**Hand-over after the visit: overhead linear tracks for robots**

The customer builds cells that load machine tools. His robots must travel above the machines, because the floor between them is full. He wants three versions sold together as one set: the robot standing on the track, mounted on its side, and hanging below it. He will take 40 sets a year, each with one track of each version.

**For each track**
- Robot, tool and adapter: 500 kg, centre of mass up to 400 mm out from the mounting face.
- Travel at least 7 m, at 1.5 m/s and 2 m/s².
- Return to a taught place within 0.1 mm.
- Hard stops at both ends must catch the loaded robot at full speed.

**The hall**
- The roof carries nothing. Supports can stand only on three foundation strips 4.0 m apart, in 250 mm concrete, each on at most 1.0 × 1.4 m of floor.
- Machines stand up to 1.8 m high. Everything except the robot must pass above them.
- The bay is 10.5 m long, moving parts included.
- The hall crane lifts 1.5 t.
- Midway between supports the track may sag 0.5 mm, own weight included.
- Dry, some dust, no flying chips, 15 to 30 °C, 3 × 400 V.
- Nobody should climb up to grease it between half-yearly services.

**Robot interface**
The adapters take M12 screws on a 100 mm grid, five by five with one place unused, and two 12 mm pins 300 mm apart in both directions.

**Cost**
Aim for a works cost of €75,000 a set, without robots and control cabinets.

**Our means**
A normal machine builder's: milling, welding, gear cutting, press brake, turning, grinding, laser, sawing, painting and 3D printing in house or nearby. Foundries, forges, moulders, extruders, hardeners and the usual drive and bearing suppliers are within reach.

---

**One track, three ways up**

Three separate designs would mean three carriages, three drives and three sets of spares at 40 of each a year. The cost aim rules that out. I design one beam module with its guide, drive and carriage, and turn it about its long axis by 0, 90 or 180 degrees. What differs is mainly the columns' tubes and heads, the cable trough's arms and the chain arms. The price is that every part of the module must stand the worst of three load directions.

With about 120 kg of carriage and drive, 620 kg moves. Accelerating it takes 620 × 2 = 1.24 kN. The hard case for the structure is the robot on the side, whose weight also twists the beam.

**A beam that doesn't twist**

The robot's centre of mass lies 245 + 400 = 645 mm from the beam's axis, so the torque is 4.9 kN × 0.645 m = 3.2 kN m. A 300 mm wide-flange beam bends little, but its torsion constant is only about 1.9 × 10⁶ mm⁴. Over a 4 m span, with its ends held against turning, the robot would drop by about 5 mm, even with the flanges' help. A closed 300 × 300 × 12 tube has about 2.9 × 10⁸ mm⁴, and the drop is 0.09 mm.

For sag I take one 4 m span on simple supports, with I = 1.8 × 10⁸ mm⁴. The moving load gives 6,100 × 4,000³ / (48 × 210,000 × 1.8 × 10⁸) = 0.22 mm. Own weight with the trough, about 1.5 N/mm, adds 0.13 mm. A 250 × 250 × 10 tube comes to about 0.65 mm and fails. A 16 mm wall would be stiffer, but the 9.1 m beam with rails and racks would then use up the crane's whole 1.5 t. With 12 mm it weighs about 1.2 t.

Our saw takes 6 m, so the beam is two lengths, 5,450 and 3,650, butt-welded between two columns. After welding and straightening, seats 0.5 mm deep are ground for rails and racks, each with a shoulder to set them against. The beam is too long for the powder oven, so it is sprayed.

**Guiding and driving over 8 m**

Profiled rails with recirculating blocks would guide well, but they need closely parallel seats over 9 m and cost more. The cost aim decides for flat rails and bought track rollers. Each side of the beam carries four C45 rails, 50 × 20 × 2,275, hardened and ground. Four milled aluminium blocks hang under the carriage plate. Each has one roller above the rail, one below and one on its outer face. The lower and outer rollers sit on eccentric collars that take out the play.

With the robot on the side, the moment about the outer rollers' track is 4.9 kN × 0.576 m = 2.8 kN m. The rails' running lines are about 322 mm apart. The robot's grid lies 100 mm off the plate's middle, so of the two pairs of blocks, 750 mm apart, one takes 63 %, and a gripping roller there carries about 5.5 kN at rest. Its 20 mm stud, loaded about 15.5 mm from the block, sees some 110 MPa.

For the drive, a 40 mm ball screw over 8 m whirls below 200 rpm, while a 40 mm lead would need 2,250 rpm. I take fixed helical racks of module 4 and a pinion with 20 teeth, 84.9 mm pitch diameter, on the carriage. One turn moves it 266.7 mm, so 1.5 m/s is 337 rpm at the pinion and 2,700 rpm at the motor through a ratio of 8. A 9.5 N m servomotor gives 9.5 × 8 × 0.92 / 0.0424 = 1,650 N steady, against 1.24 kN, about 0.17 kN for the motor's own rotor and a little rolling drag.

The 1.8 m machines settle how the motor lies. In line with the pinion, the drive would reach 245 + 60 + 120 + 80 + 250 = 755 mm from the beam's axis, down to 1.69 m on the hanging track. A right-angle gearbox lays the motor along the beam, and the lowest point, the hand knob's screw, stays at 2.0 m. In exchange the motor overhangs the carriage plate by 305 mm.

The gearbox sits on a slotted mount. Two set screws push it toward the rack to set the backlash. The knob turns the pinion by hand when the brake is released.

**Carriage and stops**

The carriage plate is 900 × 680 × 40 aluminium; the blank weighs 66 kg, where steel would weigh 192 kg. It is milled, with the robot's grid tapped straight into it.

At full speed the carriage brings ½ × 620 × 1.5² = 700 J to an end stop. Two polyurethane buffers share it, 350 J each, and each is rated for 500 J. I estimate the peak at 18 kN a buffer, so 36 kN pushes along the beam. If three columns share it equally, each takes 12 kN at 3.0 m height. That is 36 kN m, or about 23 kN in each of two anchors before dead weight helps.

**Feet on the strips, heads for three positions**

A plain tube on a base plate would need large loose gussets to reach anchors 776 × 1,170 mm apart. I build the lower 1.2 m as a closed tapered foot of 6 mm laser-cut panels, and put a 300 × 300 × 10 tube on it. The foot stands 120 mm further out on the robot's side. Its front anchors are then 705 mm from the column's axis, beyond the hanging beam's centre at 555 mm.

The standing head is a short tube with a 20 mm flange. The side head has the same flange upright. The hanging head is a cantilever. At the middle column it carries about 13 kN, 405 mm in front of the tube's wall. A 320 × 20 plate alone would see about 250 MPa, past the yield of S235. Two 12 mm cheeks, a sloped roof and a back make it a box; the cheeks alone, 210 mm high at that wall, bring it to about 30 MPa.

At this volume nothing repays a mould or a casting pattern. Flat and folded steel is lasered and bent, tubes and blocks are sawn, and most aluminium parts are milled. Racks, rollers, gearbox, motor, energy chain, buffers, lubricator and sensors are bought.

**Cables and grease**

The energy chain is fixed near mid-length, so 4.9 m of it serves the whole travel. It bends to a radius of about 180 mm at its tightest, 15 times the motor cable's 12 mm, where such cables commonly ask for up to 10. Its upper run lies on the lower one, and on acetal bars where there is no lower run. Motor, encoder and sensor cables plug into sockets at the fixed end. The temperature sensor in the beam's back has a cable of its own, to lie in the trough on its way to the cabinet; it isn't in the model yet.

A battery lubricator feeds a felt pinion that greases the rack. The track rollers are sealed.

**Putting it together**

Columns go on their anchors and are levelled on the lower nuts. The beam, with rails and racks already on, is bolted to the heads, and the cable trough is fitted on its arms. The carriage plate with its drive is set against the beam 14 mm to one side, so that the pinion clears the teeth, and then pushed into mesh. The roller blocks come in from the sides, so the carriage can be fitted or removed anywhere along the beam. Stops, chain arm and chain follow.

**Check against the brief**

- Travel: met, 7.65 m between untouched buffers against 7 m.
- Payload and centre of mass: not shown yet. Static loads are worked as above, but 5.5 kN a roller, plus the carriage's weight and preload, must be set against the roller's rating; roller life with the robot's own movements is to be tested.
- Speed and acceleration: 2 m/s² is met, the drive's peak of 4.7 kN against 1.24 + 0.17 = 1.41 kN plus drag. For 1.5 m/s the motor's data must still confirm 2,700 rpm.
- Return within 0.1 mm: to be tested. It rests on the backlash setting, the gearbox and a correction for heat. Between 15 and 30 °C a track without that correction would miss it: 4 m from the middle column the steel grows 4 × 15 × 0.012 = 0.72 mm, and a cool floor doesn't follow. The standing robot's carriage, 3.0 m up, also rises by 3.0 × 15 × 0.012 = 0.54 mm. So each beam has a temperature sensor, by which the drive's control is to correct the taught places along the track and the robot's control their height. Neither correction is written yet, and the buyer must agree to the second. If it reads 0.5 K wrong, 4 × 0.5 × 0.012 = 0.02 mm is left along the track and 3.0 × 0.5 × 0.012 = 0.02 mm in height. Columns 2 K cooler than the beam would add 3.0 × 2 × 0.012 = 0.07 mm in height, which comes close to the limit, so the error that remains is to be tested in a cold hall and a warm one; if it is too large, the columns need sensors too.
- Hard stops: met on buffer energy with the drive cut, 350 J plus about 50 J from the turning rotor, of 500 J. With the drive still pushing, 4.7 kN over up to 90 mm could bring a buffer to about 610 J, so its thrust must be limited near the ends or the buffers enlarged. That stop, the rollers' load as the robot tips forward, and anchor pull-out in the 250 mm slab are to be tested.
- Floor space: met, 876 × 1,270 mm over the foot pads, of 1,000 × 1,400. Strips at 4.0 m: met. Roof: met, nothing hangs from it.
- Clearance over machines: met, 2.0 m at the lowest point against 1.8 m.
- Bay length: met without the robot's arm, about 9.1 of 10.5 m for each track, with the three in line on the strips; they are drawn staggered. The arm's reach past the ends must be asked of the buyer. With stops at the beam's very end the motor would stand 155 mm past it, and up to 90 mm more with the buffers crushed, where it could strike someone. The right-hand stops therefore stand 250 mm further in, and the motor stays over the beam. Its cables rise behind the carriage plate and pass about 10 mm over the stop block's screws; at the height of their clips they would catch on the block. Over 0.4 m of each hangs free between the last clip and the plug, so they must still be tied up to the motor, or they could sag onto the block; the model lacks these ties.
- Lift: met, about 1.2 of 1.5 t.
- Sag: met, about 0.35 mm against 0.5; the side robot's twist adds 0.02 mm at the guide face.
- Half-yearly greasing: to be tested with the 60 cm³ cartridge.
- Dust and 15 to 30 °C: to be tested.
- 400 V supply and robot grid: met, with a 400 V motor, 24 M12 holes at 100 mm and two 12 mm pin holes 300 mm apart both ways.
- Cost: not costed; a set must be added up against €75,000 before release. The shared module, flat rails and bought rollers serve it.

Some weak spots stay open. The rails are open to dust and need wipers ahead of the rollers. They have three joints a side, at the same places on both sides, and must be staggered. The long acetal bars grow more than the steel trough and may bow slightly when the hall is at its warmest, so the trough needs slots for their screws. And grinding seats over 9.1 m needs a large machine, probably outside, which is still to be found.

design.py (build123d, millimetres) builds the pieces and their assembly, and ends with product, the parts list, where each made piece names the folder of its shop programs. Part 1 of 3:

FILE: design.py
import functools
import math

from build123d import *


# ---- the three tracks: standing robot (front), side robot (middle), hanging robot (back)
TRACK_X = (0, 400, 1250)
TRACK_Y = (0, 4750, 9600)
TURN = (0, 90, 180)  # the beam module about its long axis
BEAM_Y = (0, -320, -555)  # beam axis from the column's axis
BEAM_Z = (2825, 2597, 2440)
PITCH = 4000  # column to column
TRACKS = range(3)

# ---- beam
BEAM = 300  # square hollow section
BEAM_WALL = 12  # wall
BEAM_R = 25
BEAM_FROM, BEAM_TO = -500, 8600
BEAM_SEAM = 4950  # butt weld between two columns, ground flush: the saw takes 6000
SEAT = 0.5  # seats of rails and racks, ground with a shoulder into the straightened beam after welding; a planer takes 3
END_T = 8
HEAD_ROWS = 125  # column bolts: rows to each side of the beam's middle
HEAD_HOLES = tuple(75 * k + 37.5 for k in range(-4, 4))

# ---- guide rails and rack
RAIL_L, RAIL_H, RAIL_T = 2275, 50, 20
RAIL_PITCH, RAIL_SCREWS = 150, 15  # on each length, about its middle
RAIL_Z = 82  # rail's middle over the beam's axis
RAIL_ROW, RAIL_TRACK = 7, -13  # screws and side rollers run beside each other, from the rail's middle
RAIL_SINK, SINK_D, SINK_R = 9, 15, 0.5
RAIL_COUNT = 4
RACK_L, RACK_B, RACK_PITCH = 1000, 39, 125
RACK_COUNT = 9
RACK_FROM = -450
RACK_BACK = 42  # the rack's back from the beam's middle
RACK_ROW, RACK_SINK, RACK_PIN, RACK_PIN_X = 12, 9, 8, 33.3  # stock rack of module 4: screw row from its back, sinks for M8, dowels from its ends
MODULE, HELIX, TEETH, FELT_TEETH = 4, 19.5283, 20, 18  # module 4, helical, as racks are sold
MT = MODULE / math.cos(math.radians(HELIX))
RACK_PITCHLINE = 35

# ---- stops
STOP_TO = BEAM_TO - 250  # outer end of the right-hand stops: the motor stays over the beam even with the buffers crushed
STOP_Y = 95
STOP_L, STOP_W, STOP_H = 60, 50, 50
BUFFER_L, BUFFER_W = 90, 50  # two take the carriage and robot, 620 kg at 1.5 m/s: 350 J each, 18 kN

# ---- carriage
CAR_X = 2000
CAR_L, CAR_W, CAR_T = 900, 680, 40
CAR_Z = 205  # its lower face over the beam's axis
CAR_R = 35
BLOCK_X = 375
SLOT_Y = (160, 240)
ROLLER_D, ROLLER_B, STUD_D, STUD_L = 52, 24, 20, 40.5  # track roller and its stud
COLLAR_D, COLLAR_L, THROW = 24, 22, 1  # eccentric collar
STUD_KEY = 8  # hexagon socket in the stud's thread end

# ---- drive
GEAR_X = 350  # gearbox from the carriage's middle
GEAR, GEAR_H = 150, 120
MOUNT_FOOT, MOUNT_T = 30, 60  # the mount's flange and its whole height
BELL_L = 80
MOTOR, MOTOR_L = 130, 250
SHAFT_D = 35  # gearbox shaft
PINION_Y = RACK_BACK - RACK_PITCHLINE - MT * TEETH / 2
FELT_X = 190
FELT_Y = RACK_BACK - RACK_PITCHLINE - MT * FELT_TEETH / 2

# ---- cable trough and energy chain
TROUGH_L, TROUGH_W, TROUGH_H, TROUGH_T = 2275, 245, 103, 3
TROUGH_FIRST, TROUGH_PITCH = 32.5, 65  # holes
TROUGH_Y = (465, 0, -838)  # trough's middle from the column's axis
TROUGH_Z = (2675, 2787, 2484)  # its underside
ARM_HOLES = ((0, 2), (0, 23), (0, 31), (1, 16), (1, 24), (2, 9), (2, 17), (3, 2), (3, 10), (3, 31))  # trough, hole that the arm holds
ARM_X = tuple(BEAM_FROM + TROUGH_L * k + TROUGH_FIRST + TROUGH_PITCH * n for k, n in ARM_HOLES)
LINK, LINK_H, LINK_W = 100, 50, 210
CHAIN_X = BEAM_FROM + 2 * TROUGH_L + TROUGH_FIRST + TROUGH_PITCH + 50  # fixed end
LINKS, LOWER, ARC, SLOPE, RISE = 49, 10, 7, 7, 3  # all links; those that lie flat below, in the loop, behind it, and up to the chain arm
LAYER = LINK_H  # the upper run lies on the lower one and on glide bars
CHAIN_LIFT = 80  # its moving end stands on the chain arm, over the run
CHAIN_BASE = 6  # links over the chain arm


def chain_end_place(bends):
    x, z, turn = 0, 0, 0
    for bend in bends:
        turn += bend
        x, z = x + LINK * math.cos(math.radians(turn)), z + LINK * math.sin(math.radians(turn))
    return x, z


def chain_bends(lower):
    """The turn at each joint: lower links that lie flat, the loop, the slope behind it, the upper run and the rise to the chain arm; where the arm comes near the loop, the slope leads straight up to it. The slope's angle brings all this to its height."""
    rest, low, high = LINKS - lower - ARC, 0, 75
    run = rest - SLOPE - 2 - RISE
    for _ in range(50):
        lean = (low + high) / 2
        out = [0] * lower + [(180 + lean) / ARC] * ARC + ([0] * SLOPE + [-lean / 2] * 2 if run >= 0 else [0] * rest)
        low, high = (lean, high) if chain_end_place(out)[1] > LAYER + CHAIN_LIFT * (run < 0) else (low, lean)
    return out + ([0] * run + [-math.degrees(math.asin(CHAIN_LIFT / RISE / LINK))] + [0] * (RISE - 1) if run >= 0 else [])


CHAIN_BENDS = chain_bends(LOWER)


def chain_places():
    x, z, turn, out = 0, 0, 0, []
    for bend in CHAIN_BENDS:
        turn += bend
        out.append((x, z, turn))
        x, z = x + LINK * math.cos(math.radians(turn)), z + LINK * math.sin(math.radians(turn))
    return out + [(x, z, turn)]


CHAIN = chain_places()


# ---- columns
TUBE, TUBE_WALL, TUBE_R = 300, 10, 25  # tube's wall
FOOT_X, FOOT_Y = 860, 1260  # base plate
FOOT_SHIFT = -120  # the foot stands further out on the robot's side
ANCHOR_X, ANCHOR_Y = 388, 585
PAD_T, NUT, PLATE_T = 15, 18, 20
FOOT_Z = PAD_T + NUT + PLATE_T  # upper face of the base plate
PANEL_T = 6  # thickness
CONE_X, CONE_Y, CONE_CUT = 364, 554, 90  # half widths and cut corners at the base plate
NECK, NECK_CUT = 144, 14  # the same under the collar
COLLAR_Z, COLLAR, COLLAR_T = 1195, 320, 10
COVER_W, COVER_H, COVER_T = 240, 225, 2
TUBE_TOP = (2413, 2413, 2580)
HEAD_L = 600
FLANGE_T = 20
CHEEK_T = 12


def bend(t):
    """Inside radius of a bend."""
    return t if t < 6 else 1.25 * t


def folded(legs, turns, t):
    """The profile of a folded strip that starts at the origin along X and is t thick to its left: straight legs, and a turn of each angle (left is positive) between them."""
    r = bend(t)
    with BuildSketch() as s:
        with BuildLine():
            for side in (0, 1):
                at, way, lines = Vector(0, side * t), 0, []
                for k, leg in enumerate(legs):
                    heading = Vector(math.cos(math.radians(way)), math.sin(math.radians(way)))
                    lines.append(Line(at, at + heading * leg))
                    at = at + heading * leg
                    if k < len(turns):
                        inner = (turns[k] > 0) == (side == 1)
                        lines.append(JernArc(start=at, tangent=heading, radius=r if inner else r + t, arc_size=turns[k]))
                        at, way = lines[-1] @ 1, way + turns[k]
                ends = (lines[0] @ 0, at) if side == 0 else (*ends, lines[0] @ 0, at)
            Line(ends[0], ends[2])
            Line(ends[1], ends[3])
        make_face()
    return s.sketch


def strip(fold):
    """The profile of a folded piece from its place, legs, turns and thickness."""
    place, *sizes = fold
    return place * folded(*sizes)


def plate(width, height, thickness, holes=(), corner=0):
    """A flat plate about the origin, from z = 0 up; holes: (x, y, d)."""
    with BuildPart() as p:
        with BuildSketch():
            RectangleRounded(width, height, corner) if corner else Rectangle(width, height)
            for x, y, d in holes:
                with Locations((x, y)):
                    Circle(d / 2, mode=Mode.SUBTRACT)
        extrude(amount=thickness)
    return p.part


def tube(length, wall=TUBE_WALL, size=TUBE):
    """Square hollow section along Z."""
    with BuildPart() as p:
        with BuildSketch():
            RectangleRounded(size, size, BEAM_R)
            RectangleRounded(size - 2 * wall, size - 2 * wall, BEAM_R - wall, mode=Mode.SUBTRACT)
        extrude(amount=length)
    return p.part


# ---- pieces of the columns

def make_pad():
    return Part() + plate(100, 100, PAD_T, [(0, 0, 22)], 20)


def make_base_plate():
    """Thick plate with the anchors' holes and an opening that lightens it."""
    with BuildPart() as p:
        with BuildSketch():
            Rectangle(FOOT_X, FOOT_Y)
            with GridLocations(2 * ANCHOR_X, 2 * ANCHOR_Y, 2, 2):
                Circle(12, mode=Mode.SUBTRACT)
            RectangleRounded(500, 800, 60, mode=Mode.SUBTRACT)
        extrude(amount=PLATE_T)
    return p.part


def cone(half_x, half_y, cut, shift, z):
    """Corners of the foot's octagon, from the front right one on, first on the front or rear edge, then on the side."""
    return [(sx * (half_x - (cut if k == 0 else 0)), shift + sy * (half_y - (cut if k == 1 else 0)), z) for sx, sy in ((1, -1), (-1, -1), (1, 1), (-1, 1)) for k in (0, 1)]


LOWER_RING = cone(CONE_X, CONE_Y, CONE_CUT, FOOT_SHIFT, FOOT_Z)
UPPER_RING = cone(NECK, NECK, NECK_CUT, 0, COLLAR_Z)
FRONT, REAR, RIGHT, LEFT = (2, 0), (4, 6), (1, 5), (3, 7)
CORNERS = {"front": ((0, 1), (2, 3)), "rear": ((6, 7), (4, 5))}


def facet(edge):
    """Plane of one panel's inner face: origin in the middle of its lower edge, Y up the slope."""
    a, b, c = (Vector(*ring[k]) for ring, k in ((LOWER_RING, edge[0]), (LOWER_RING, edge[1]), (UPPER_RING, edge[0])))
    along = (b - a).normalized()
    return Plane(origin=(a + b) / 2, x_dir=along, z_dir=along.cross(c - a))


def panel_outline(edge):
    """Four corners; the outer edge of the panel's square top just meets the collar."""
    plane = facet(edge)
    short = PANEL_T * abs(plane.z_dir.Z) / (COLLAR_Z - FOOT_Z)
    low, high = ([Vector(*ring[k]) for k in edge] for ring in (LOWER_RING, UPPER_RING))
    high = [b + (a - b) * short for a, b in zip(low, high)]
    return [tuple(plane.to_local_coords(v))[:2] for v in (*low, *reversed(high))]


def panel(edge, cover=False):
    with BuildPart() as p:
        with BuildSketch():
            Polygon(*panel_outline(edge), align=None)
            if cover:
                with Locations((0, 60 + COVER_H / 2)):
                    RectangleRounded(COVER_W - 50, COVER_H - 50, 15, mode=Mode.SUBTRACT)
                    with GridLocations(COVER_W - 24, COVER_H - 24, 2, 2):
                        Circle(2.5, mode=Mode.SUBTRACT)
        extrude(amount=PANEL_T)
    return p.part


def make_front_panel():
    return panel(FRONT, cover=True)


def make_rear_panel():
    return panel(REAR)


def make_side_panel():
    return panel(RIGHT)


def make_front_corner():
    return panel(CORNERS["front"][0])


def make_rear_corner():
    return panel(CORNERS["rear"][0])


def make_access_cover():
    w, h = COVER_W / 2 - 12, COVER_H / 2 - 12
    return plate(COVER_W, COVER_H, COVER_T, [(x, y, 5.5) for x in (-w, w) for y in (-h, h)], 12)


def make_collar():
    """Closes the foot and carries the tube; its hole lets cables and paint through."""
    return plate(COLLAR, COLLAR, COLLAR_T, [(0, 0, 120)], 10)


def make_column_tube():
    return tube(TUBE_TOP[0] - COLLAR_Z - COLLAR_T)


def make_long_tube():
    return tube(TUBE_TOP[2] - COLLAR_Z - COLLAR_T)


# ---- heads: the beam lies on, at or under them
HEAD_Z = TUBE_TOP[0] + COLLAR_T
FLANGE_Z = BEAM_Z[0] - BEAM / 2 - FLANGE_T
OUTER_HOLES = [x for x in HEAD_HOLES if abs(x) > TUBE / 2 + 20]
WALL_H = 300
SIDE_TOP = BEAM_Z[1] + 110  # head tube behind the side robot's beam


def make_head_tube():
    return tube(FLANGE_Z - HEAD_Z)


def make_side_head_tube():
    """Head tube behind the beam of the side robot's track."""
    return tube(SIDE_TOP - HEAD_Z)


def make_head_flange():
    """Also stands upright behind the side robot's beam."""
    return plate(HEAD_L, WALL_H, FLANGE_T, [(x, y, 14) for x in OUTER_HOLES for y in (-HEAD_ROWS, HEAD_ROWS)])


GUSSET_L, GUSSET_H, GUSSET_T = 135, 190, 15


def make_gusset():
    with BuildPart() as p:
        with BuildSketch():
            Polygon((0, 20), (20, 0), (GUSSET_L, 0), (GUSSET_L, 20), (20, GUSSET_H), (0, GUSSET_H), align=None)
        extrude(amount=GUSSET_T)
    return p.part


HANG_Z = TUBE_TOP[2] + COLLAR_T
ROW = {1: BEAM_Y[2] - HEAD_ROWS, -1: BEAM_Y[2] + HEAD_ROWS}  # front and rear bolts of the hanging robot's beam
CHEEK_FRONT, CHEEK_LOW, CHEEK_HIGH = -560, 135, 265
ROOF_T = 8
ROOF_SLOPE = math.degrees(math.atan((CHEEK_HIGH - CHEEK_LOW) / (TUBE / 2 - CHEEK_FRONT)))


def make_hang_plate():
    """Lies on the column and on the beam, which hangs from it."""
    w, h = COLLAR / 2, HEAD_L / 2
    with BuildPart() as p:
        with BuildSketch():
            Polygon((-w, w), (-w, -w), (-h, -390), (-h, -703), (h, -703), (h, -390), (w, -w), (w, w), align=None)
            Circle(60, mode=Mode.SUBTRACT)
            with Locations(*[(x, y) for x in HEAD_HOLES for y in ROW.values()]):
                Circle(7, mode=Mode.SUBTRACT)
        extrude(amount=FLANGE_T)
    return p.part


def make_cheek():
    """Side of the cantilever box; X runs toward the robot's side, Y up."""
    with BuildPart() as p:
        with BuildSketch():
            Polygon((-TUBE / 2, 0), (-CHEEK_FRONT, 0), (-CHEEK_FRONT, CHEEK_LOW), (-TUBE / 2, CHEEK_HIGH), align=None)
            with Locations((130, 125)):
                Circle(25, mode=Mode.SUBTRACT)
        extrude(amount=CHEEK_T)
    return p.part


ROOF_W = TUBE - 2 * CHEEK_T
ROOF_LIP = 96
ROOF_L = 694
ROOF_HOLE = 24


ROOF_FOLD = (Pos(0, 0), (ROOF_L, ROOF_LIP), (ROOF_SLOPE - 90,), ROOF_T)


def make_roof():
    """Sloped top with a lip folded down in front; a driver reaches the inner bolts through its four holes."""
    with BuildPart() as p:
        with BuildSketch(Plane.XZ):
            add(strip(ROOF_FOLD))
        extrude(amount=ROOF_W / 2, both=True)
        with Locations(*[(ROOF_HOLE_X, x, 0) for x in HEAD_HOLES[2:6]]):
            Cylinder(ROOF_HOLE / 2, 40, mode=Mode.SUBTRACT)
    return p.part


ROOF_START = Vector(TUBE / 2 - 10, 0)
ROOF_HOLE_X = (TUBE / 2 - 10 - ROW[-1]) / math.cos(math.radians(ROOF_SLOPE))


def make_head_back():
    return plate(ROOF_W, CHEEK_HIGH - 20, ROOF_T)


LEDGE_H, LEDGE_D, LEDGE_T = 80, 92, 10  # ledge on the hanging plate


LEDGE_FOLD = (Pos(0, 0), (LEDGE_H - LEDGE_T - bend(LEDGE_T), LEDGE_D - LEDGE_T - bend(LEDGE_T)), (90,), LEDGE_T)


def make_ledge():
    """Angle that stiffens the hanging plate along its front bolts."""
    with BuildPart() as p:
        with BuildSketch(Plane.XZ):
            add(strip(LEDGE_FOLD))
        extrude(amount=HEAD_L / 2, both=True)
    return p.part


# ---- beam module: X along the beam, Y toward the cable trough, Z out of the guide face

RAIL_ROWS = [RAIL_L / 2 + RAIL_PITCH * (k - (RAIL_SCREWS - 1) / 2) for k in range(RAIL_SCREWS)]
RAIL_HOLES = [BEAM_FROM + RAIL_L * k + x for k in range(RAIL_COUNT) for x in RAIL_ROWS]
RACK_HOLES = [RACK_FROM + RACK_PITCH * (k + 0.5) for k in range(RACK_COUNT * RACK_L // RACK_PITCH)]
RACK_PINS = [RACK_FROM + RACK_L * k + x for k in range(RACK_COUNT) for x in (RACK_PIN_X, RACK_L - RACK_PIN_X)]
RACK_HOLE_Y = RACK_BACK - RACK_ROW
GUIDE = BEAM / 2 - SEAT  # seats from the beam's axis
STOP_X = (BEAM_FROM, STOP_TO - STOP_L)
STOP_HOLES = (14, 36)  # from the block's outer end
TARGET_X, TARGET_Y, TARGET, TARGET_SINK = -250, -55, (60, 20, 20), 6  # sensor flag
ARM_Y, ARM_GAP = 110, 18
EARTH_X = BEAM_FROM + TROUGH_L + TROUGH_FIRST + 27 * TROUGH_PITCH  # earth strap from the beam to the trough, beside a column
TEMP_X = PITCH / 2  # temperature sensor in the beam's back, midway between two columns


def beam_holes():
    """Tapped holes of the whole beam: (x, y, z), the way in, diameter."""
    h = BEAM / 2
    out = [((x, side * h, RAIL_Z + RAIL_ROW), (0, -side, 0), 8) for x in RAIL_HOLES for side in (1, -1)]
    out += [((x, RACK_HOLE_Y, h), (0, 0, -1), 8) for x in RACK_HOLES] + [((EARTH_X, ARM_Y, -h), (0, 0, 1), 8), ((TEMP_X, 0, -h), (0, 0, 1), 8)]
    out += [((PITCH * k + x, y, -h), (0, 0, 1), 12) for k in range(3) for x in HEAD_HOLES for y in (-HEAD_ROWS, HEAD_ROWS)]
    out += [((x + dx, y, -h), (0, 0, 1), 10) for x in ARM_X for dx in (-ARM_GAP, ARM_GAP) for y in (-ARM_Y, ARM_Y)]
    out += [((x, y, h), (0, 0, -1), 12) for s in STOP_HOLES for x in (BEAM_FROM + s, STOP_TO - s) for y in (-STOP_Y, STOP_Y)]
    return out + [((TARGET_X + dx, TARGET_Y, h), (0, 0, -1), 5) for dx in (-20, 20)]


SEATS = [*((side, RAIL_Z - RAIL_H / 2, RAIL_Z + RAIL_H / 2 + 1) for side in (1, -1)), (0, RACK_BACK - RACK_PITCHLINE - MODULE - 1, RACK_BACK)]  # side of the beam, and from where to where across it: the rails stand on a shoulder, the racks lean on one


def beam_part(start, end):
    """A length of the beam; its origin lies on the beam's axis at its own left end."""
    with BuildPart() as p:
        with BuildSketch(Plane.YZ):
            RectangleRounded(BEAM, BEAM, BEAM_R)
            RectangleRounded(BEAM - 2 * BEAM_WALL, BEAM - 2 * BEAM_WALL, BEAM_R - BEAM_WALL, mode=Mode.SUBTRACT)
        extrude(amount=end - start)
        for side, low, high in SEATS:
            with BuildSketch(Plane.YZ):
                with Locations((side * BEAM / 2, (low + high) / 2) if side else ((low + high) / 2, BEAM / 2)):
                    Rectangle(*((2 * SEAT, high - low) if side else (high - low, 2 * SEAT)))
            extrude(amount=end - start, mode=Mode.SUBTRACT)
        for d in (5, 8, 10, 12):
            with Locations(*[Plane((x - start, y, z), z_dir=way).location for (x, y, z), way, size in beam_holes() if size == d and start < x < end] or [Pos(0, 0, 900)]):
                Cylinder(d / 2, 2 * BEAM_WALL + 2, mode=Mode.SUBTRACT)
        with Locations(*[(x - start, RACK_HOLE_Y, BEAM / 2) for x in RACK_PINS if start < x < end]):
            Cylinder(RACK_PIN / 2, 2 * BEAM_WALL + 2, mode=Mode.SUBTRACT)
    return p.part


@functools.cache
def make_beam_left():
    return beam_part(BEAM_FROM, BEAM_SEAM)


@functools.cache
def make_beam_right():
    return beam_part(BEAM_SEAM, BEAM_TO)


def make_end_plate():
    return plate(BEAM, BEAM, END_T, corner=BEAM_R)


def make_rail():
    """Hardened flat guide rail; its screws lie sunk beside the side rollers' track."""
    with BuildPart() as p:
        with BuildSketch(Plane.YZ):
            with Locations((RAIL_T / 2, 0)):
                Rectangle(RAIL_T, RAIL_H)
        extrude(amount=RAIL_L)
        with Locations(*[Plane((x, RAIL_T, RAIL_ROW), z_dir=(0, 1, 0)).location for x in RAIL_ROWS]):
            CounterBoreHole(4.5, SINK_D / 2, RAIL_SINK)
        fillet(p.edges().filter_by(GeomType.CIRCLE).filter_by(lambda edge: edge.radius == SINK_D / 2 and edge.center().Y < RAIL_T - 1), SINK_R)
    return p.part


def tooth_flank(teeth):
    """Points (radius, half angle of the tooth) of an involute in the transverse plane, from root to tip."""
    pressure = math.atan(math.tan(math.radians(20)) / math.cos(math.radians(HELIX)))
    pitch = MT * teeth / 2
    base, half = pitch * math.cos(pressure), (math.pi / 2 * MT - 0.15) / 2 / pitch
    out = []
    for k in range(7):
        r = max(base, pitch - MODULE) + (pitch + MODULE - max(base, pitch - MODULE)) * k / 6
        a = math.acos(min(base / r, 1))
        out.append((r, half + (math.tan(pressure) - pressure) - (math.tan(a) - a)))
    return out


def gear(teeth, width):
    """Helical gear about Z from z = 0 up; at z = 0 a gap points along +Y."""
    flank, root, step = tooth_flank(teeth), MT * teeth / 2 - 1.25 * MODULE, 2 * math.pi / teeth
    spot = lambda r, a: Vector(r * math.cos(a), r * math.sin(a))
    with BuildSketch() as s:
        with BuildLine():
            for k in range(teeth):
                mid = math.pi / 2 + (k + 0.5) * step
                right, left = [spot(r, mid - a) for r, a in flank], [spot(r, mid + a) for r, a in reversed(flank)]
                low, after = spot(root, mid - flank[0][1]), spot(root, mid + flank[0][1])
                Line(low, right[0])
                Spline(*right)
                Line(right[-1], left[0])
                Spline(*left)
                Line(left[-1], after)
                ThreePointArc(after, spot(root, mid + step / 2), spot(root, mid + step - flank[0][1]))
        make_face()
        fillet(s.vertices().filter_by(lambda v: Vector(v).length < root + 0.1), 0.45 * MODULE)
    twist = -math.degrees(width * math.tan(math.radians(HELIX)) / (MT * teeth / 2))
    return Solid.extrude_linear_with_rotation(s.sketch.face().outer_wire(), (0, 0, 0), (0, 0, width), twist)


TOOTH_PITCH = math.pi * MT


@functools.cache
def make_rack():
    """Stock helical rack: its back on Y = 0, its teeth toward -Y, screw and dowel holes along Z."""
    slope = math.tan(math.radians(20)) / math.cos(math.radians(HELIX))
    half, lean = (TOOTH_PITCH - 0.15) / 4, math.tan(math.radians(HELIX))
    root, tip = 1.25 * MODULE - RACK_PITCHLINE, -MODULE - RACK_PITCHLINE
    points = [(-4 * TOOTH_PITCH, 0)]
    for k in range(-4, round(RACK_L / TOOTH_PITCH) + 2):
        mid = (k + 0.5) * TOOTH_PITCH
        points += [(mid - half - 1.25 * MODULE * slope, root), (mid - half + MODULE * slope, tip), (mid + half - MODULE * slope, tip), (mid + half + 1.25 * MODULE * slope, root)]
    with BuildPart() as p:
        with BuildSketch():
            Polygon(*points, (points[-1][0], 0), align=None)
        extrude(amount=RACK_B / math.cos(math.radians(HELIX)), dir=(lean, 0, 1))
        with Locations((RACK_L / 2, -RACK_PITCHLINE / 2, RACK_B / 2)):
            Box(RACK_L, 60, RACK_B, mode=Mode.INTERSECT)
        with Locations(*[(RACK_PITCH * (k + 0.5), -RACK_ROW, RACK_B) for k in range(RACK_L // RACK_PITCH)]):
            CounterBoreHole(5, 7.5, RACK_SINK)
        with Locations((RACK_PIN_X, -RACK_ROW, RACK_B), (RACK_L - RACK_PIN_X, -RACK_ROW, RACK_B)):
            Hole(RACK_PIN / 2)
    return p.part


def make_stop_block():
    """Screwed to the guide face at the beam's end; X runs inward, the buffer sits in its inner face."""
    with BuildPart() as p:
        with Locations((STOP_L / 2, 0, STOP_H / 2)):
            Box(STOP_L, STOP_W, STOP_H)
        with Locations(*[(x, 0, STOP_H) for x in STOP_HOLES]):
            Hole(6.75)
        with Locations(Plane((STOP_L, 0, STOP_H / 2), z_dir=(1, 0, 0)).location):
            Hole(6, 16)
    return p.part


def make_buffer():
    """Cellular polyurethane block on a stud plate (a stock buffer); X runs inward."""
    with BuildPart() as p:
        with Locations((BUFFER_L / 2, 0, 0)):
            Box(BUFFER_L, BUFFER_W, BUFFER_W)
        fillet(p.edges().filter_by(Axis.X), 6)
        with Locations(Plane((0, 0, 0), z_dir=(-1, 0, 0)).location):
            Cylinder(6, 14, align=(Align.CENTER, Align.CENTER, Align.MIN))
    return p.part


def make_target():
    """Steel flag for the reference sensor, which passes 2 over it; its screws' heads are sunk."""
    with BuildPart() as p:
        with Locations((0, 0, TARGET[2] / 2)):
            Box(*TARGET)
        with Locations((-20, 0, TARGET[2]), (20, 0, TARGET[2])):
            CounterBoreHole(2.75, 5, TARGET_SINK)
    return p.part


# ---- carriage: its own origin in the middle of the plate's lower face

GRID = [(x, y) for x in range(-300, 101, 100) for y in (-250, -150, -50, 50, 150) if (x, y) != (100, -50)]
ARM_SCREWS = [(x, 268) for x in (-256, -196, -136)]
MOUNT_X, MOUNT_Y = 45, 92
MOUNT_SCREWS = [(GEAR_X + dx, PINION_Y + dy) for dx in (-MOUNT_X, MOUNT_X) for dy in (-MOUNT_Y, MOUNT_Y)]
LUG_L, LUG_W, LUG_H, LUG_SCREW = 65, 44, 45, 16  # stop lug and its two screws from its middle
LUG_X = CAR_L / 2 - LUG_L / 2
LUG_SCREWS = [(sx * LUG_X + dx, sy * STOP_Y) for sx in (1, -1) for sy in (1, -1) for dx in (-LUG_SCREW, LUG_SCREW)]
LUBE = (395, -305)
SENSOR = (-400, TARGET_Y)
SENSOR_Z = BEAM / 2 + TARGET[2] + 2 - CAR_Z  # its face under the plate
SLOT_L, SLOT_SINK = 70, 15  # screw slots for lining up the blocks; their depth
THICK = (10.5, 23, 4)  # thick washer DIN 6340 M10, which spans the slots
NOTCH_L, NOTCH = 400, 15
WINDOW_Y, WINDOW_D, WINDOW_L, WINDOW_W = 255, 88, 120, 20  # round hole for cables with a slot across it, which lets the plugs through
DOWELS = ((-250, -200), (50, 100))  # 12 H7, for the pins of the robot's adapter
SKIN, RIB_DEEP = 20, 70  # ribs stand under the plate's edges; how far they run in
RIB_SPANS = {-1: ((-425, -200), (-180, -125), (-105, 105), (125, 180), (200, 425)), 1: ((-425, -310), (125, 180), (200, 425))}  # open pockets between the ribs, at the edge away from the trough and at the one beside it, where the chain arm has its seat
CLIPS = ((100, 292), (190, 292), (437, 292), (-437, 292))  # cable clips under the plate


@functools.cache
def make_carriage_plate():
    """Carries the robot (or its adapter) on a grid of tapped holes; the roller blocks hang in the sunk slots. Ribbed along its edges."""
    with BuildPart() as p:
        with BuildSketch():
            RectangleRounded(CAR_L, CAR_W, CAR_R)
            with Locations((0, CAR_W / 2), (0, -CAR_W / 2)):
                RectangleRounded(NOTCH_L, 2 * NOTCH, 10, mode=Mode.SUBTRACT)
            with Locations((0, WINDOW_Y)):
                Circle(WINDOW_D / 2, mode=Mode.SUBTRACT)
                SlotOverall(WINDOW_L, WINDOW_W, mode=Mode.SUBTRACT)
            with Locations((GEAR_X, PINION_Y)):
                Circle(56, mode=Mode.SUBTRACT)
            with Locations(*[(sx * BLOCK_X, sy * y) for sx in (-1, 1) for sy in (-1, 1) for y in SLOT_Y]):
                SlotCenterToCenter(SLOT_L - 10, 11, mode=Mode.SUBTRACT)
        extrude(amount=CAR_T)
        with BuildSketch(Plane.XY.offset(CAR_T)):
            with Locations(*[(sx * BLOCK_X, sy * y) for sx in (-1, 1) for sy in (-1, 1) for y in SLOT_Y]):
                SlotCenterToCenter(SLOT_L, 24, mode=Mode.ADD)
        extrude(amount=-SLOT_SINK, mode=Mode.SUBTRACT)
        with BuildSketch():
            for side, spans in RIB_SPANS.items():
                for a, b in spans:
                    with Locations(((a + b) / 2, side * CAR_W / 2)):
                        RectangleRounded(b - a, 2 * RIB_DEEP, 10)
        extrude(amount=CAR_T - SKIN, mode=Mode.SUBTRACT)
        for d, places in ((12, GRID), (8, ARM_SCREWS), (10, MOUNT_SCREWS), (16, [(FELT_X, FELT_Y)]), (12.5, [SENSOR]), (6, [(LUBE[0] + dx, LUBE[1]) for dx in (-20, 20)] + [*CLIPS]), (12, DOWELS)):
            with Locations(*places):
                Hole(d / 2)
        with Locations(*[(x, y, CAR_T) for x, y in LUG_SCREWS]):
            CounterBoreHole(6.75, 10, 13)
    return p.part


def make_lug():
    """Meets the buffer at the end of travel; hangs from z = 0 under the carriage plate."""
    with BuildPart() as p:
        with Locations((0, 0, -LUG_H / 2)):
            Box(LUG_L, LUG_W, LUG_H)
        with Locations((-LUG_SCREW, 0, 0), (LUG_SCREW, 0, 0)):
            Hole(6, 32)
    return p.part


# roller block: X along the beam from the lower roller, Y and Z from the beam's axis
RAIL_FACE = GUIDE + RAIL_T
UPPER, LOWER_ROLLER = RAIL_Z + RAIL_H / 2 + ROLLER_D / 2, RAIL_Z - RAIL_H / 2 - ROLLER_D / 2
UPPER_X = -27  # the upper roller stands aside from the lower one
WEB_Y, WEB_T = RAIL_FACE + 7, 23  # block's web
SIDE_X, SIDE_Y = 75, RAIL_FACE + ROLLER_D / 2
TRACK_Z = RAIL_Z + RAIL_TRACK
EAR_X, EAR_Z, EAR_T = (22, 105), TRACK_Z + ROLLER_B / 2, 23  # block's ear
TOP_T, TOP_Y = 30, (142, 258)  # block's top
LOCK_T = 4
BLOCK_X0, BLOCK_X1, BLOCK_LOW = -65, 45, 0
FOOT_OUT, FOOT_HIGH = 10, 35  # foot of the web
GRIP_L = 16  # set screws that hold the eccentric collars


GRIPS = [Plane((THROW, WEB_Y + WEB_T / 2, LOWER_ROLLER - COLLAR_D / 2 - GRIP_L), z_dir=(0, 0, -1)).location, Plane((SIDE_X + THROW, SIDE_Y + COLLAR_D / 2 + GRIP_L, EAR_Z + EAR_T / 2), z_dir=(0, 1, 0)).location]  # outer ends of the set screws


@functools.cache
def make_roller_block():
    """Extruded section, milled: top with the screws to the plate, web with the two gripping rollers and a foot, ear with the side roller."""
    top = CAR_Z - TOP_T
    with BuildPart() as p:
        with Locations(((BLOCK_X0 + BLOCK_X1) / 2, sum(TOP_Y) / 2, top + TOP_T / 2)):
            Box(BLOCK_X1 - BLOCK_X0, TOP_Y[1] - TOP_Y[0], TOP_T)
        with BuildSketch(Plane.XZ.offset(-WEB_Y)):
            Polygon((BLOCK_X0, top), (BLOCK_X0, FOOT_HIGH), (BLOCK_X0 - FOOT_OUT, FOOT_HIGH), (BLOCK_X0 - FOOT_OUT, BLOCK_LOW), (BLOCK_X1, BLOCK_LOW), (BLOCK_X1, top), align=None)
        extrude(amount=-WEB_T)
        with BuildSketch(Plane.XY.offset(EAR_Z)):
            Polygon((BLOCK_X1, WEB_Y), (EAR_X[1], WEB_Y), (EAR_X[1], SIDE_Y + 28), (EAR_X[0], SIDE_Y + 28), (EAR_X[0], WEB_Y + WEB_T), (BLOCK_X1, WEB_Y + WEB_T), align=None)
        extrude(amount=EAR_T)
        for x, z, d in ((UPPER_X, UPPER, STUD_D), (THROW, LOWER_ROLLER, COLLAR_D)):
            with Locations(Plane((x, WEB_Y + WEB_T, z), z_dir=(0, 1, 0)).location):
                Hole(d / 2, WEB_T)
        with Locations((SIDE_X + THROW, SIDE_Y, EAR_Z + EAR_T)):
            Hole(COLLAR_D / 2, EAR_T)
        with Locations(*GRIPS):
            Cylinder(4, 2 * GRIP_L + 6, mode=Mode.SUBTRACT)
        with Locations(*[(x, y, CAR_Z) for x in (-30, 30) for y in SLOT_Y]):
            Hole(5, TOP_T)
    return p.part


def make_lock_plate():
    """Square washer under the side roller's nut, which spreads its load over the aluminium."""
    return plate(44, 44, LOCK_T, [(0, 0, 20.5)])


def make_nut_plate():
    """The same under the gripping rollers' nuts."""
    return plate(58, 58, LOCK_T, [(0, 0, 20.5)], 4)


def make_roller_stud():
    """Track roller 52 x 24, its stud and fixed inner part; Z from the roller's outer side, the stud points to -Z."""
    with BuildPart() as p:
        with Locations((0, 0, 0.5)):
            Cylinder(14, ROLLER_B - 1, align=(Align.CENTER, Align.CENTER, Align.MIN))
        with Locations((0, 0, ROLLER_B - 0.5), (0, 0, 0)):
            Cylinder(20, 0.5, align=(Align.CENTER, Align.CENTER, Align.MIN))
        Cylinder(STUD_D / 2, STUD_L, align=(Align.CENTER, Align.CENTER, Align.MAX))
        with BuildSketch(Plane.XY.offset(-STUD_L)):
            RegularPolygon(STUD_KEY / 2, 6, major_radius=False)
        extrude(amount=STUD_KEY, mode=Mode.SUBTRACT)
    return p.part


def make_eccentric_stud():
    """The same with an eccentric collar, drawn in its middle setting: a key in the stud's end turns the roller toward the rail or off it."""
    with BuildPart() as p:
        add(make_roller_stud())
        with Locations((THROW, 0, 0)):
            Cylinder(COLLAR_D / 2, COLLAR_L, align=(Align.CENTER, Align.CENTER, Align.MAX))
    return p.part


def make_roller_ring():
    """Outer ring, larger by the preload that the eccentrics set."""
    with BuildPart() as p:
        with Locations((0, 0, 0.6)):
            Cylinder(ROLLER_D / 2 + 0.03, ROLLER_B - 1.2, align=(Align.CENTER, Align.CENTER, Align.MIN))
            Cylinder(14.02, ROLLER_B, align=(Align.CENTER, Align.CENTER, Align.MIN), mode=Mode.SUBTRACT)
        chamfer(p.edges().filter_by(GeomType.CIRCLE).filter_by(lambda e: e.radius > 20), 1)
    return p.part


# ---- drive: gearbox pieces about the pinion's axis, z = 0 on the carriage plate's lower face

GEAR_Z = CAR_T + MOUNT_T
AXIS_Z = GEAR_Z + GEAR_H / 2
PINION_Z, PINION_B, PINION_TOP = -51, 36, 10  # pinion
DISC_T, DISC_SCREWS = 8, (-10, 10)  # end disc; two screws keep it from turning loose
HUB_L, HUB_R = 60, 25  # clamping hub
HUB_SCREW = (GEAR / 2 + 48, 6, 18)  # under the head of the screw that draws the hub's slit shut
BELL_HOLES = [(37.5 * math.cos(a), 37.5 * math.sin(a)) for a in (math.pi / 4 + k * math.pi / 2 for k in range(4))]
MOTOR_HOLE = 51.3
BELL_WINDOW = (54, 84)  # openings on all four sides
PILOT_D, PILOT_L = 60, 5  # gearbox's ring that centres the bell
MOUNT_L, MOUNT_W = 180, 224
JACK_L = 12  # set screws that push the mount toward the rack, against the shanks of its own screws
WELL_D, WELL = 138, 10  # the hand knob stands sunk in the gearbox's top
HEX, HEX_L = 27, 6.5  # hexagon on the gearbox's shaft for the hand knob or a wrench


TURN_Z = GEAR_H - WELL + 2  # shaft's shoulder under the hand knob


def make_gear_mount():
    """Slides toward the rack to set the backlash: two set screws in its edge push it, its slots' screws hold it."""
    with BuildPart() as p:
        with BuildSketch():
            RectangleRounded(MOUNT_L, MOUNT_W, 12)
            with Locations(*[(sx * MOUNT_X, sy * MOUNT_Y) for sx in (-1, 1) for sy in (-1, 1)]):
                SlotCenterToCenter(6, 11, rotation=90, mode=Mode.SUBTRACT)
        extrude(amount=MOUNT_FOOT)
        with BuildSketch():
            RectangleRounded(GEAR, GEAR, 10)
        extrude(amount=MOUNT_T)
        with Locations((0, 0, MOUNT_T)):
            CounterBoreHole(50, 55, 8)
        with Locations(*[Pos(x, y, 0) * Rot(180, 0, 0) for x in (-56, 56) for y in (-56, 56)]):
            CounterBoreHole(4.5, 7.5, 9, depth=MOUNT_T)
        with Locations(*[Plane((x, MOUNT_W / 2, MOUNT_FOOT / 2), z_dir=(0, 1, 0)).location for x in (-MOUNT_X, MOUNT_X)]):
            Hole(4, MOUNT_W / 2 - MOUNT_Y)
    return p.part


@functools.cache
def make_gearbox_case():
    """Right-angle gearbox, ratio 8; its inside stays undrawn but for the shafts' room. Z = 0 on its flange."""
    half = GEAR / 2
    with BuildPart() as p:
        with Locations((0, 0, GEAR_H / 2)):
            Box(GEAR, GEAR, GEAR_H)
        chamfer(p.edges(), 4)
        with Locations(Plane((0, half, GEAR_H / 2), z_dir=(0, 1, 0)).location):
            Cylinder(50, 5, align=(Align.CENTER, Align.CENTER, Align.MIN))
        with Locations((0, 0, GEAR_H)):
            Hole(WELL_D / 2, WELL)
        with Locations(Plane((-half, 40, 75), z_dir=(-1, 0, 0)).location):
            Hole(12, 12)
        with BuildSketch(Plane.XZ.offset(half)):
            with Locations((0, 34)):
                with GridLocations(20, 0, 5, 1):
                    SlotOverall(44, 12, rotation=90)
        extrude(amount=-12, mode=Mode.SUBTRACT)
        with Locations((0, 0, 0)):
            Cylinder(54.9, 7, align=(Align.CENTER, Align.CENTER, Align.MAX))
        with Locations(Plane((half, 0, GEAR_H / 2), z_dir=(1, 0, 0)).location):
            Cylinder(PILOT_D / 2 - 0.02, PILOT_L, align=(Align.CENTER, Align.CENTER, Align.MIN))
        Cylinder(23, 400, mode=Mode.SUBTRACT)
        with Locations(Plane((20, 0, GEAR_H / 2), z_dir=(1, 0, 0)).location):
            Cylinder(26, 100, align=(Align.CENTER, Align.CENTER, Align.MIN), mode=Mode.SUBTRACT)
        with Locations(*[Pos(x, y, 0) * Rot(180, 0, 0) for x in (-56, 56) for y in (-56, 56)]):
            Hole(4, 20)
        with Locations(*[Plane((half, y, GEAR_H / 2 + z), z_dir=(1, 0, 0)).location for y, z in BELL_HOLES]):
            Hole(4, 18)
    return p.part


def make_gearbox_output():
    """Output shaft: from the pinion's seat to the hand knob."""
    low = PINION_Z - GEAR_Z
    with BuildPart() as p:
        with Locations((0, 0, PINION_TOP - GEAR_Z)):
            Cylinder(22.5, TURN_Z + GEAR_Z - PINION_TOP, align=(Align.CENTER, Align.CENTER, Align.MIN))
        with Locations((0, 0, low + DISC_T + 1)):
            Cylinder(SHAFT_D / 2, PINION_TOP - PINION_Z - DISC_T - 1, align=(Align.CENTER, Align.CENTER, Align.MIN))
        with Locations((SHAFT_D / 2 - 5, 0, low + 14)):
            Box(10, 10, 36, align=(Align.MIN, Align.CENTER, Align.MIN), mode=Mode.SUBTRACT)
        with Locations(*[Pos(0, y, low + DISC_T + 1) * Rot(180, 0, 0) for y in DISC_SCREWS]):
            Hole(3, 20)
        with BuildSketch(Plane.XY.offset(TURN_Z)):
            RegularPolygon(HEX / 2, 6, major_radius=False)
        extrude(amount=HEX_L)
        with Locations((0, 0, TURN_Z + HEX_L)):
            Hole(6, 30)
    return p.part


def make_gearbox_input():
    """Input shaft with its clamping hub for the motor; X away from the output shaft, X = 0 on its axis."""
    with BuildPart() as p:
        with Locations(Plane((24, 0, 0), z_dir=(1, 0, 0)).location):
            Cylinder(HUB_R, GEAR / 2 - 24 + HUB_L, align=(Align.CENTER, Align.CENTER, Align.MIN))
        with Locations(Plane((GEAR / 2 + HUB_L, 0, 0), z_dir=(1, 0, 0)).location):
            Hole(12, 52)
        with Locations((GEAR / 2 + HUB_L / 2, 0, HUB_R / 2)):
            Box(HUB_L, 2, HUB_R, mode=Mode.SUBTRACT)
        with Locations(Plane((HUB_SCREW[0], HUB_SCREW[1], HUB_SCREW[2]), z_dir=(0, 1, 0)).location):
            Hole(3, 20)
            Cylinder(5.5, 20, align=(Align.CENTER, Align.CENTER, Align.MIN), mode=Mode.SUBTRACT)
    return p.part


@functools.cache
def make_pinion():
    """Helical pinion with a keyed bore, a hub up to the shaft's shoulder and a sunk end for the retaining disc. Z = 0 at its lower end."""
    height = PINION_TOP - PINION_Z
    with BuildPart() as blank:
        Cylinder(MT * TEETH / 2 + MODULE, PINION_B, align=(Align.CENTER, Align.CENTER, Align.MIN))
        chamfer(blank.edges().filter_by(GeomType.CIRCLE), 0.5)
    with BuildPart() as p:
        add(gear(TEETH, PINION_B))
        add(blank.part, mode=Mode.INTERSECT)
        with Locations((0, 0, PINION_B)):
            Cylinder(30, height - PINION_B, align=(Align.CENTER, Align.CENTER, Align.MIN))
        fillet(p.edges().filter_by(GeomType.CIRCLE).filter_by(lambda e: abs(e.radius - 30) < 0.01).sort_by(Axis.Z)[0], 1)
        Cylinder(SHAFT_D / 2, 3 * height, mode=Mode.SUBTRACT)
        Cylinder(25, 2 * DISC_T, mode=Mode.SUBTRACT)
        with Locations((0, 0, height / 2)):
            Box(SHAFT_D / 2 + 3.3, 10, 2 * height, align=(Align.MIN, Align.CENTER, Align.CENTER), mode=Mode.SUBTRACT)
    return p.part


def make_key():
    with BuildPart() as p:
        Box(8, 10, 36, align=(Align.MIN, Align.CENTER, Align.MIN))
    return p.part


def make_end_disc():
    """Holds the pinion on its shaft; the countersunk screws end flush."""
    with BuildPart() as p:
        Cylinder(24, DISC_T, align=(Align.CENTER, Align.CENTER, Align.MIN))
        with Locations(*[Pos(0, y, 0) * Rot(180, 0, 0) for y in DISC_SCREWS]):
            CounterSinkHole(3.3, 6.8, counter_sink_angle=90)
    return p.part


KNOB_T, KNOB_SINK, KNOB_WEB = 20, 9, 6


def make_knob():
    """Lobed wheel that turns the pinion by hand when the brake is released; a hexagon takes it along."""
    with BuildPart() as p:
        with BuildSketch():
            Circle(58)
            with PolarLocations(56, 10):
                Circle(9)
        extrude(amount=KNOB_T)
        fillet(p.faces().sort_by(Axis.Z)[-1].outer_wire().edges(), 2)
        with BuildSketch(Plane.XY.offset(KNOB_T)):
            Circle(43)
            Circle(24, mode=Mode.SUBTRACT)
        extrude(amount=KNOB_WEB - KNOB_T, mode=Mode.SUBTRACT)
        with Locations((0, 0, KNOB_T)):
            CounterBoreHole(6.75, 20, KNOB_SINK)
        with BuildSketch():
            RegularPolygon(HEX / 2 + 0.2, 6, major_radius=False)
        extrude(amount=HEX_L - 0.5, mode=Mode.SUBTRACT)
    return p.part


def make_bell():
    """Joins motor and gearbox; X = 0 on the gearbox, its windows reach the clamping hub."""
    with BuildPart() as p:
        with Locations((BELL_L / 2, 0, 0)):
            Box(BELL_L, MOTOR, MOTOR)
        chamfer(p.edges().filter_by(Axis.X), 8)
        with Locations(Plane((BELL_L, 0, 0), z_dir=(1, 0, 0)).location):
            CounterBoreHole(PILOT_D / 2, 47.5, BELL_L - 12)
            CounterBoreHole(47.5, 55, 5, depth=BELL_L - 12)
        with Locations(*[Plane((12, y, z), z_dir=(1, 0, 0)).location for y, z in BELL_HOLES]):
            Hole(4.5, 12)
        with Locations(*[Plane((BELL_L, y, z), z_dir=(1, 0, 0)).location for y in (-MOTOR_HOLE, MOTOR_HOLE) for z in (-MOTOR_HOLE, MOTOR_HOLE)]):
            Hole(4, 22)
        with BuildSketch(Plane.XZ, Plane.XY):
            with Locations((BELL_L / 2, 0)):
                RectangleRounded(*BELL_WINDOW, 7)
        extrude(amount=MOTOR, both=True, mode=Mode.SUBTRACT)
    return p.part


@functools.cache
def make_motor_case():
    """Servomotor 130 with brake and encoder; X = 0 on its flange, the shaft points to -X."""
    with BuildPart() as p:
        with BuildSketch(Plane.YZ):
            RectangleRounded(MOTOR, MOTOR, 8)
        extrude(amount=12)
        with BuildSketch(Plane.YZ.offset(12)):
            Rectangle(MOTOR - 2, MOTOR - 2)
            chamfer(vertices(), 38)
        extrude(amount=MOTOR_L - 12)
        chamfer(p.faces().sort_by(Axis.X)[-1].edges(), 6)
        with Locations(Plane((0, 0, 0), z_dir=(-1, 0, 0)).location):
            Cylinder(54.9, 4, align=(Align.CENTER, Align.CENTER, Align.MIN))
        with Locations((MOTOR_L - 70, 0, 5 - MOTOR / 2), (MOTOR_L - 30, 0, 5 - MOTOR / 2)):  # sockets, turned toward the carriage
            Cylinder(13, 24, align=(Align.CENTER, Align.CENTER, Align.MAX))
        with Locations(Plane((-4, 0, 0), z_dir=(1, 0, 0)).location):
            Cylinder(12.5, 34, align=(Align.CENTER, Align.CENTER, Align.MIN), mode=Mode.SUBTRACT)
        with Locations(Plane((30, 0, 0), z_dir=(1, 0, 0)).location):
            Cylinder(36, 120, align=(Align.CENTER, Align.CENTER, Align.MIN), mode=Mode.SUBTRACT)
        with Locations(*[Plane((12, y, z), z_dir=(1, 0, 0)).location for y in (-MOTOR_HOLE, MOTOR_HOLE) for z in (-MOTOR_HOLE, MOTOR_HOLE)]):
            Hole(4.5, 12)
    return p.part


def make_motor_rotor():
    with BuildPart() as p:
        with Locations(Plane((-50, 0, 0), z_dir=(1, 0, 0)).location):
            Cylinder(12, 90, align=(Align.CENTER, Align.CENTER, Align.MIN))
        with Locations(Plane((32, 0, 0), z_dir=(1, 0, 0)).location):
            Cylinder(35, 116, align=(Align.CENTER, Align.CENTER, Align.MIN))
    return p.part


FELT_PORT = -32


def make_felt_axle():
    """Hollow axle of the felt pinion; screws into the plate from below, z = 0 on the plate's lower face. Cross holes lead the grease from its bore into the felt."""
    with BuildPart() as p:
        Cylinder(8, 30, align=(Align.CENTER, Align.CENTER, Align.MIN))
        with Locations((0, 0, 0)):
            Cylinder(13, 14, align=(Align.CENTER, Align.CENTER, Align.MAX))
            Cylinder(9.9, 50, align=(Align.CENTER, Align.CENTER, Align.MAX))
        with Locations((0, 0, -50)):
            Cylinder(13, 2, align=(Align.CENTER, Align.CENTER, Align.MAX))
        with Locations((0, 0, 30)):
            Hole(2, 64)
            Hole(3, 9)
        with Locations(Pos(0, 0, FELT_PORT) * Rot(0, 90, 0), Pos(0, 0, FELT_PORT) * Rot(90, 0, 0)):
            Cylinder(1.5, 30, mode=Mode.SUBTRACT)
    return p.part


@functools.cache
def make_felt_pinion():
    with BuildPart() as p:
        add(gear(FELT_TEETH, 34))
        Cylinder(10, 100, mode=Mode.SUBTRACT)
    return p.part


ELBOW_H, ELBOW_L = 15, 14  # hose fitting


LUBE_X, LUBE_W, LUBE_H = (-72, 30), 60, 24  # foot under the lubricator


def make_lube_foot():
    """Block under the lubricator; the hose leaves it at the side."""
    with BuildPart() as p:
        with Locations((sum(LUBE_X) / 2, 0, LUBE_H / 2)):
            Box(LUBE_X[1] - LUBE_X[0], LUBE_W, LUBE_H)
        with Locations((-20, 0, LUBE_H), (20, 0, LUBE_H)):
            Hole(3.3)
        with Locations((0, 0, LUBE_H)):
            Hole(5, 16)
        with Locations(Plane((0, LUBE_W / 2, LUBE_H / 2), z_dir=(0, 1, 0)).location):
            CounterBoreHole(2.5, 3, 9, LUBE_W / 2)
    return p.part


def make_elbow():
    """Push-in elbow for the hose of 4 mm; thread M6 to -Z, hose toward +Y."""
    with BuildPart() as p:
        Cylinder(3, 6, align=(Align.CENTER, Align.CENTER, Align.MAX))
        Cylinder(5, ELBOW_H + 4, align=(Align.CENTER, Align.CENTER, Align.MIN))
        with Locations(Plane((0, 0, ELBOW_H), z_dir=(0, 1, 0)).location):
            Cylinder(4.5, ELBOW_L, align=(Align.CENTER, Align.CENTER, Align.MIN))
        with Locations((0, 0, -6)):
            Cylinder(1.25, ELBOW_H + 6, align=(Align.CENTER, Align.CENTER, Align.MIN), mode=Mode.SUBTRACT)
        with Locations(Plane((0, ELBOW_L, ELBOW_H), z_dir=(0, 1, 0)).location):
            Hole(1.25, ELBOW_L)
            Hole(2, 8)
    return p.part


def make_lubricator():
    """Automatic lubricator, 60 cm3, with a threaded outlet below."""
    with BuildPart() as p:
        Cylinder(5, 12, align=(Align.CENTER, Align.CENTER, Align.MAX))
        Cylinder(12, 8, align=(Align.CENTER, Align.CENTER, Align.MIN))
        with Locations((0, 0, 8)):
            Cylinder(24, 97, align=(Align.CENTER, Align.CENTER, Align.MIN))
        fillet(p.edges().filter_by(GeomType.CIRCLE).filter_by(lambda e: e.radius > 20).sort_by(Axis.Z)[-1], 4)
    return p.part


def make_lube_drive():
    """Its battery and motor in a housing of their own, beside the cartridge."""
    with BuildPart() as p:
        with Locations((LUBE_X[0], 0, 8)):
            Box(50, LUBE_W, 52, align=(Align.MIN, Align.CENTER, Align.MIN))
        fillet(p.edges().filter_by(Axis.Z), 4)
        Cylinder(24, 200, mode=Mode.SUBTRACT)
    return p.part


def make_sensor():
    """Inductive sensor M12, screwed through the plate; z = 0 on its sensing face."""
    with BuildPart() as p:
        Cylinder(6, 80, align=(Align.CENTER, Align.CENTER, Align.MIN))
    return p.part


def make_temperature_sensor():
    """Screw-in temperature sensor with a plug M12; bears at z = 0, its thread M8 points to -Z."""
    with BuildPart() as p:
        Cylinder(4, 12, align=(Align.CENTER, Align.CENTER, Align.MAX))
        with BuildSketch():
            RegularPolygon(8.5, 6, major_radius=False)
        extrude(amount=8)
        with Locations((0, 0, 8)):
            Cylinder(6, 20, align=(Align.CENTER, Align.CENTER, Align.MIN))
    return p.part


CABLES = (12, 8, 5)  # motor, encoder, sensor
SADDLE_L, SADDLE_H, SADDLE_WAYS = 16, 15, (-14, 12, 21)  # a groove for each cable, beside the screw


def make_saddle():
    """Presses the cables against the carriage plate; X along them, Z = 0 on the plate."""
    with BuildPart() as p:
        with BuildSketch(Plane.YZ):
            Rectangle(50, SADDLE_H, align=(Align.CENTER, Align.MAX))
            for y, d in zip(SADDLE_WAYS, CABLES):
                with Locations((y, -d / 2)):
                    Circle(d / 2, mode=Mode.SUBTRACT)
                    Rectangle(d, d / 2, align=(Align.CENTER, Align.MIN), mode=Mode.SUBTRACT)
        extrude(amount=SADDLE_L / 2, both=True)
        Cylinder(3.3, 2 * SADDLE_H, mode=Mode.SUBTRACT)
    return p.part


# ---- cable trough, its arms, energy chain and chain arms: folded plates

TROUGH_FOLD = (Pos(-TROUGH_W / 2, TROUGH_H) * Rot(0, 0, -90), (TROUGH_H - 2 * TROUGH_T, TROUGH_W - 4 * TROUGH_T, TROUGH_H - 2 * TROUGH_T), (90, 90), TROUGH_T)
TROUGH_HOLES = [TROUGH_FIRST + TROUGH_PITCH * k for k in range(TROUGH_L // TROUGH_PITCH)]
TROUGH_ROW, SIDE_ROW = 60, 40


@functools.cache
def make_trough():
    """Perforated trough; X along it, Z = 0 at its underside."""
    with BuildPart() as p:
        with BuildSketch(Plane.YZ):
            add(strip(TROUGH_FOLD))
        extrude(amount=TROUGH_L)
        with Locations(*[(x, y, 0) for x in TROUGH_HOLES for y in (-TROUGH_ROW, TROUGH_ROW)]):
            Cylinder(4.5, 20, mode=Mode.SUBTRACT)
        with Locations(*[Pos(x, 0, SIDE_ROW) * Rot(90, 0, 0) for x in TROUGH_HOLES]):
            Cylinder(4.5, 2 * TROUGH_W, mode=Mode.SUBTRACT)
    return p.part


ARM_W = 70
ARM_FOLD = (Pos(ARM_W / 2, -35) * Rot(0, 0, 90), (25, ARM_W - 20, 25), (90, 90), 5)


def make_trough_arm():
    """Channel under the beam of the standing robot's track; Y = 0 under the beam's middle, Z = 0 at its upper face."""
    y0, y1 = -160, TROUGH_Y[0] + 125
    with BuildPart() as p:
        with BuildSketch(Plane.XZ.offset(-y0)):
            add(strip(ARM_FOLD))
        extrude(amount=-(y1 - y0))
        with Locations(*[(x, y, 0) for x in (-ARM_GAP, ARM_GAP) for y in (-ARM_Y, ARM_Y)]):
            Cylinder(5.5, 30, mode=Mode.SUBTRACT)
        with Locations(*[(0, TROUGH_Y[0] + y, 0) for y in (-TROUGH_ROW, TROUGH_ROW)]):
            Cylinder(4.5, 30, mode=Mode.SUBTRACT)
    return p.part


ARM_T = 8
HANG_TOP = BEAM_Z[2] + BEAM / 2 - TROUGH_Z[2]
SIDE_ARM_FOLD = (Pos(ARM_T, -100 - ARM_T - bend(ARM_T)) * Rot(0, 0, 90), (100, 270), (-90,), ARM_T)
HANG_ARM_FOLD = (Pos(bend(ARM_T) + 60, HANG_TOP + ARM_T) * Rot(0, 0, 180), (60, HANG_TOP - 2 * bend(ARM_T), 225), (90, -90), ARM_T)


def arm(fold, holes):
    """A folded strip, ARM_W wide about X = 0; holes: (x, y, z, way, d)."""
    with BuildPart() as p:
        with BuildSketch(Plane.YZ):
            add(strip(fold))
        extrude(amount=ARM_W / 2, both=True)
        for x, y, z, way, d in holes:
            with Locations(Plane((x, y, z), z_dir=way).location):
                Cylinder(d / 2, 4 * ARM_T, mode=Mode.SUBTRACT)
    return p.part


def make_side_arm():
    """Angle behind the side robot's beam. Y = 0 on the beam's back, Z = 0 under the trough."""
    middle = TROUGH_Y[1] - BEAM_Y[1] - BEAM / 2
    screws = BEAM_Z[1] + ARM_Y - TROUGH_Z[1]
    return arm(SIDE_ARM_FOLD,
               [(x, 0, screws, (0, 1, 0), 11) for x in (-ARM_GAP, ARM_GAP)] + [(0, middle + y, 0, (0, 0, 1), 9) for y in (-TROUGH_ROW, TROUGH_ROW)])

def make_hang_arm():
    """From the top of the hanging robot's beam down and under the trough. Y = 0 on the beam's front, Z = 0 under the trough."""
    front = BEAM_Y[2] - BEAM / 2
    return arm(HANG_ARM_FOLD,
               [(x, BEAM / 2 - ARM_Y, HANG_TOP, (0, 0, 1), 11) for x in (-ARM_GAP, ARM_GAP)] + [(0, TROUGH_Y[2] - front + y, 0, (0, 0, 1), 9) for y in (-TROUGH_ROW, TROUGH_ROW)])


# chain arm: Y = 0 under the chain's middle, Z = 0 at its foot's underside
CHAIN_ARM_W, CHAIN_ARM_T, CHAIN_ARM_X = 180, 6, -196
CHAIN_FOLD = CHAIN_ARM_T + bend(CHAIN_ARM_T)
CHAIN_Z = TROUGH_T + LINK_H / 2
CHAIN_TOP = CHAIN_Z + LAYER + CHAIN_LIFT - LINK_H / 2 - CHAIN_BASE - CHAIN_ARM_T  # chain arm's underside over the trough's
PLATE_FACE = (BEAM_Z[0] + CAR_Z, BEAM_Y[1] - CAR_Z, BEAM_Z[2] - CAR_Z)  # the carriage plate's beam side
CHAIN_END = CHAIN_X + CHAIN[-1][0]
WINDOW, WINDOW_X = (70, 50), -45  # window for the cables beside the trough
END_HOLES = ((-50, -TROUGH_ROW), (-50, TROUGH_ROW))
HEAD_SCREWS = ((-40, -27.5), (-40, 27.5))  # between the cables, near the last joint
CHAIN_TAPS = [(CHAIN_END + x - CAR_X - CHAIN_ARM_X, y) for x, y in HEAD_SCREWS]  # on the arm


def chain_arm(fold, plate_holes, opening, slots=()):
    """plate_holes: (y, z, way) of the screws to the carriage plate; opening: the place of the window that the cables take from the chain to the carriage; slots: their heights in the upright wall."""
    y, z, way = plate_holes
    with BuildPart() as p:
        with BuildSketch(Plane.YZ):
            add(strip(fold))
        extrude(amount=CHAIN_ARM_W / 2, both=True)
        with Locations(*[Plane((x - CHAIN_ARM_X, y, z), z_dir=way).location for x, _ in ARM_SCREWS]):
            Cylinder(4.5, 24, mode=Mode.SUBTRACT)
        with Locations(*[(x, y, 0) for x, y in CHAIN_TAPS]):
            Cylinder(3, 24, mode=Mode.SUBTRACT)
        with BuildSketch(Plane(opening)):
            RectangleRounded(*WINDOW, 8)
        extrude(amount=CHAIN_ARM_T, mode=Mode.SUBTRACT)
        if slots:
            with BuildSketch(Plane.XZ):
                with Locations(*[(0, z) for z in slots]):
                    SlotOverall(*TIE_SLOT)
            extrude(amount=TROUGH_W, mode=Mode.SUBTRACT)
    return p.part


def make_edge_guard():
    """Rubber lining of the cables' window, pressed over its edge; Z = 0 on the arm's inner face."""
    with BuildPart() as p:
        for low, high, wider in ((-1, 0, 1), (0, CHAIN_ARM_T, 0), (CHAIN_ARM_T, CHAIN_ARM_T + 2, 8)):
            with BuildSketch(Plane.XY.offset(low)):
                RectangleRounded(WINDOW[0] + wider, WINDOW[1] + wider, 8 + wider / 2)
            extrude(amount=high - low)
        with BuildSketch(Plane.XY.offset(-1)):
            RectangleRounded(WINDOW[0] - 5, WINDOW[1] - 5, 5.5)
        extrude(amount=CHAIN_ARM_T + 3, mode=Mode.SUBTRACT)
    return p.part


TOP_PLATE, SIDE_PLATE, HANG_PLATE = PLATE_FACE[0] - TROUGH_Z[0] - CHAIN_TOP, PLATE_FACE[1] - TROUGH_Y[1], PLATE_FACE[2] - TROUGH_Z[2] - CHAIN_TOP  # the carriage plate, seen from each arm
CHAIN_ARM_END = 120  # the arm reaches over the whole chain
TOP_WEB = 135  # beside the trough
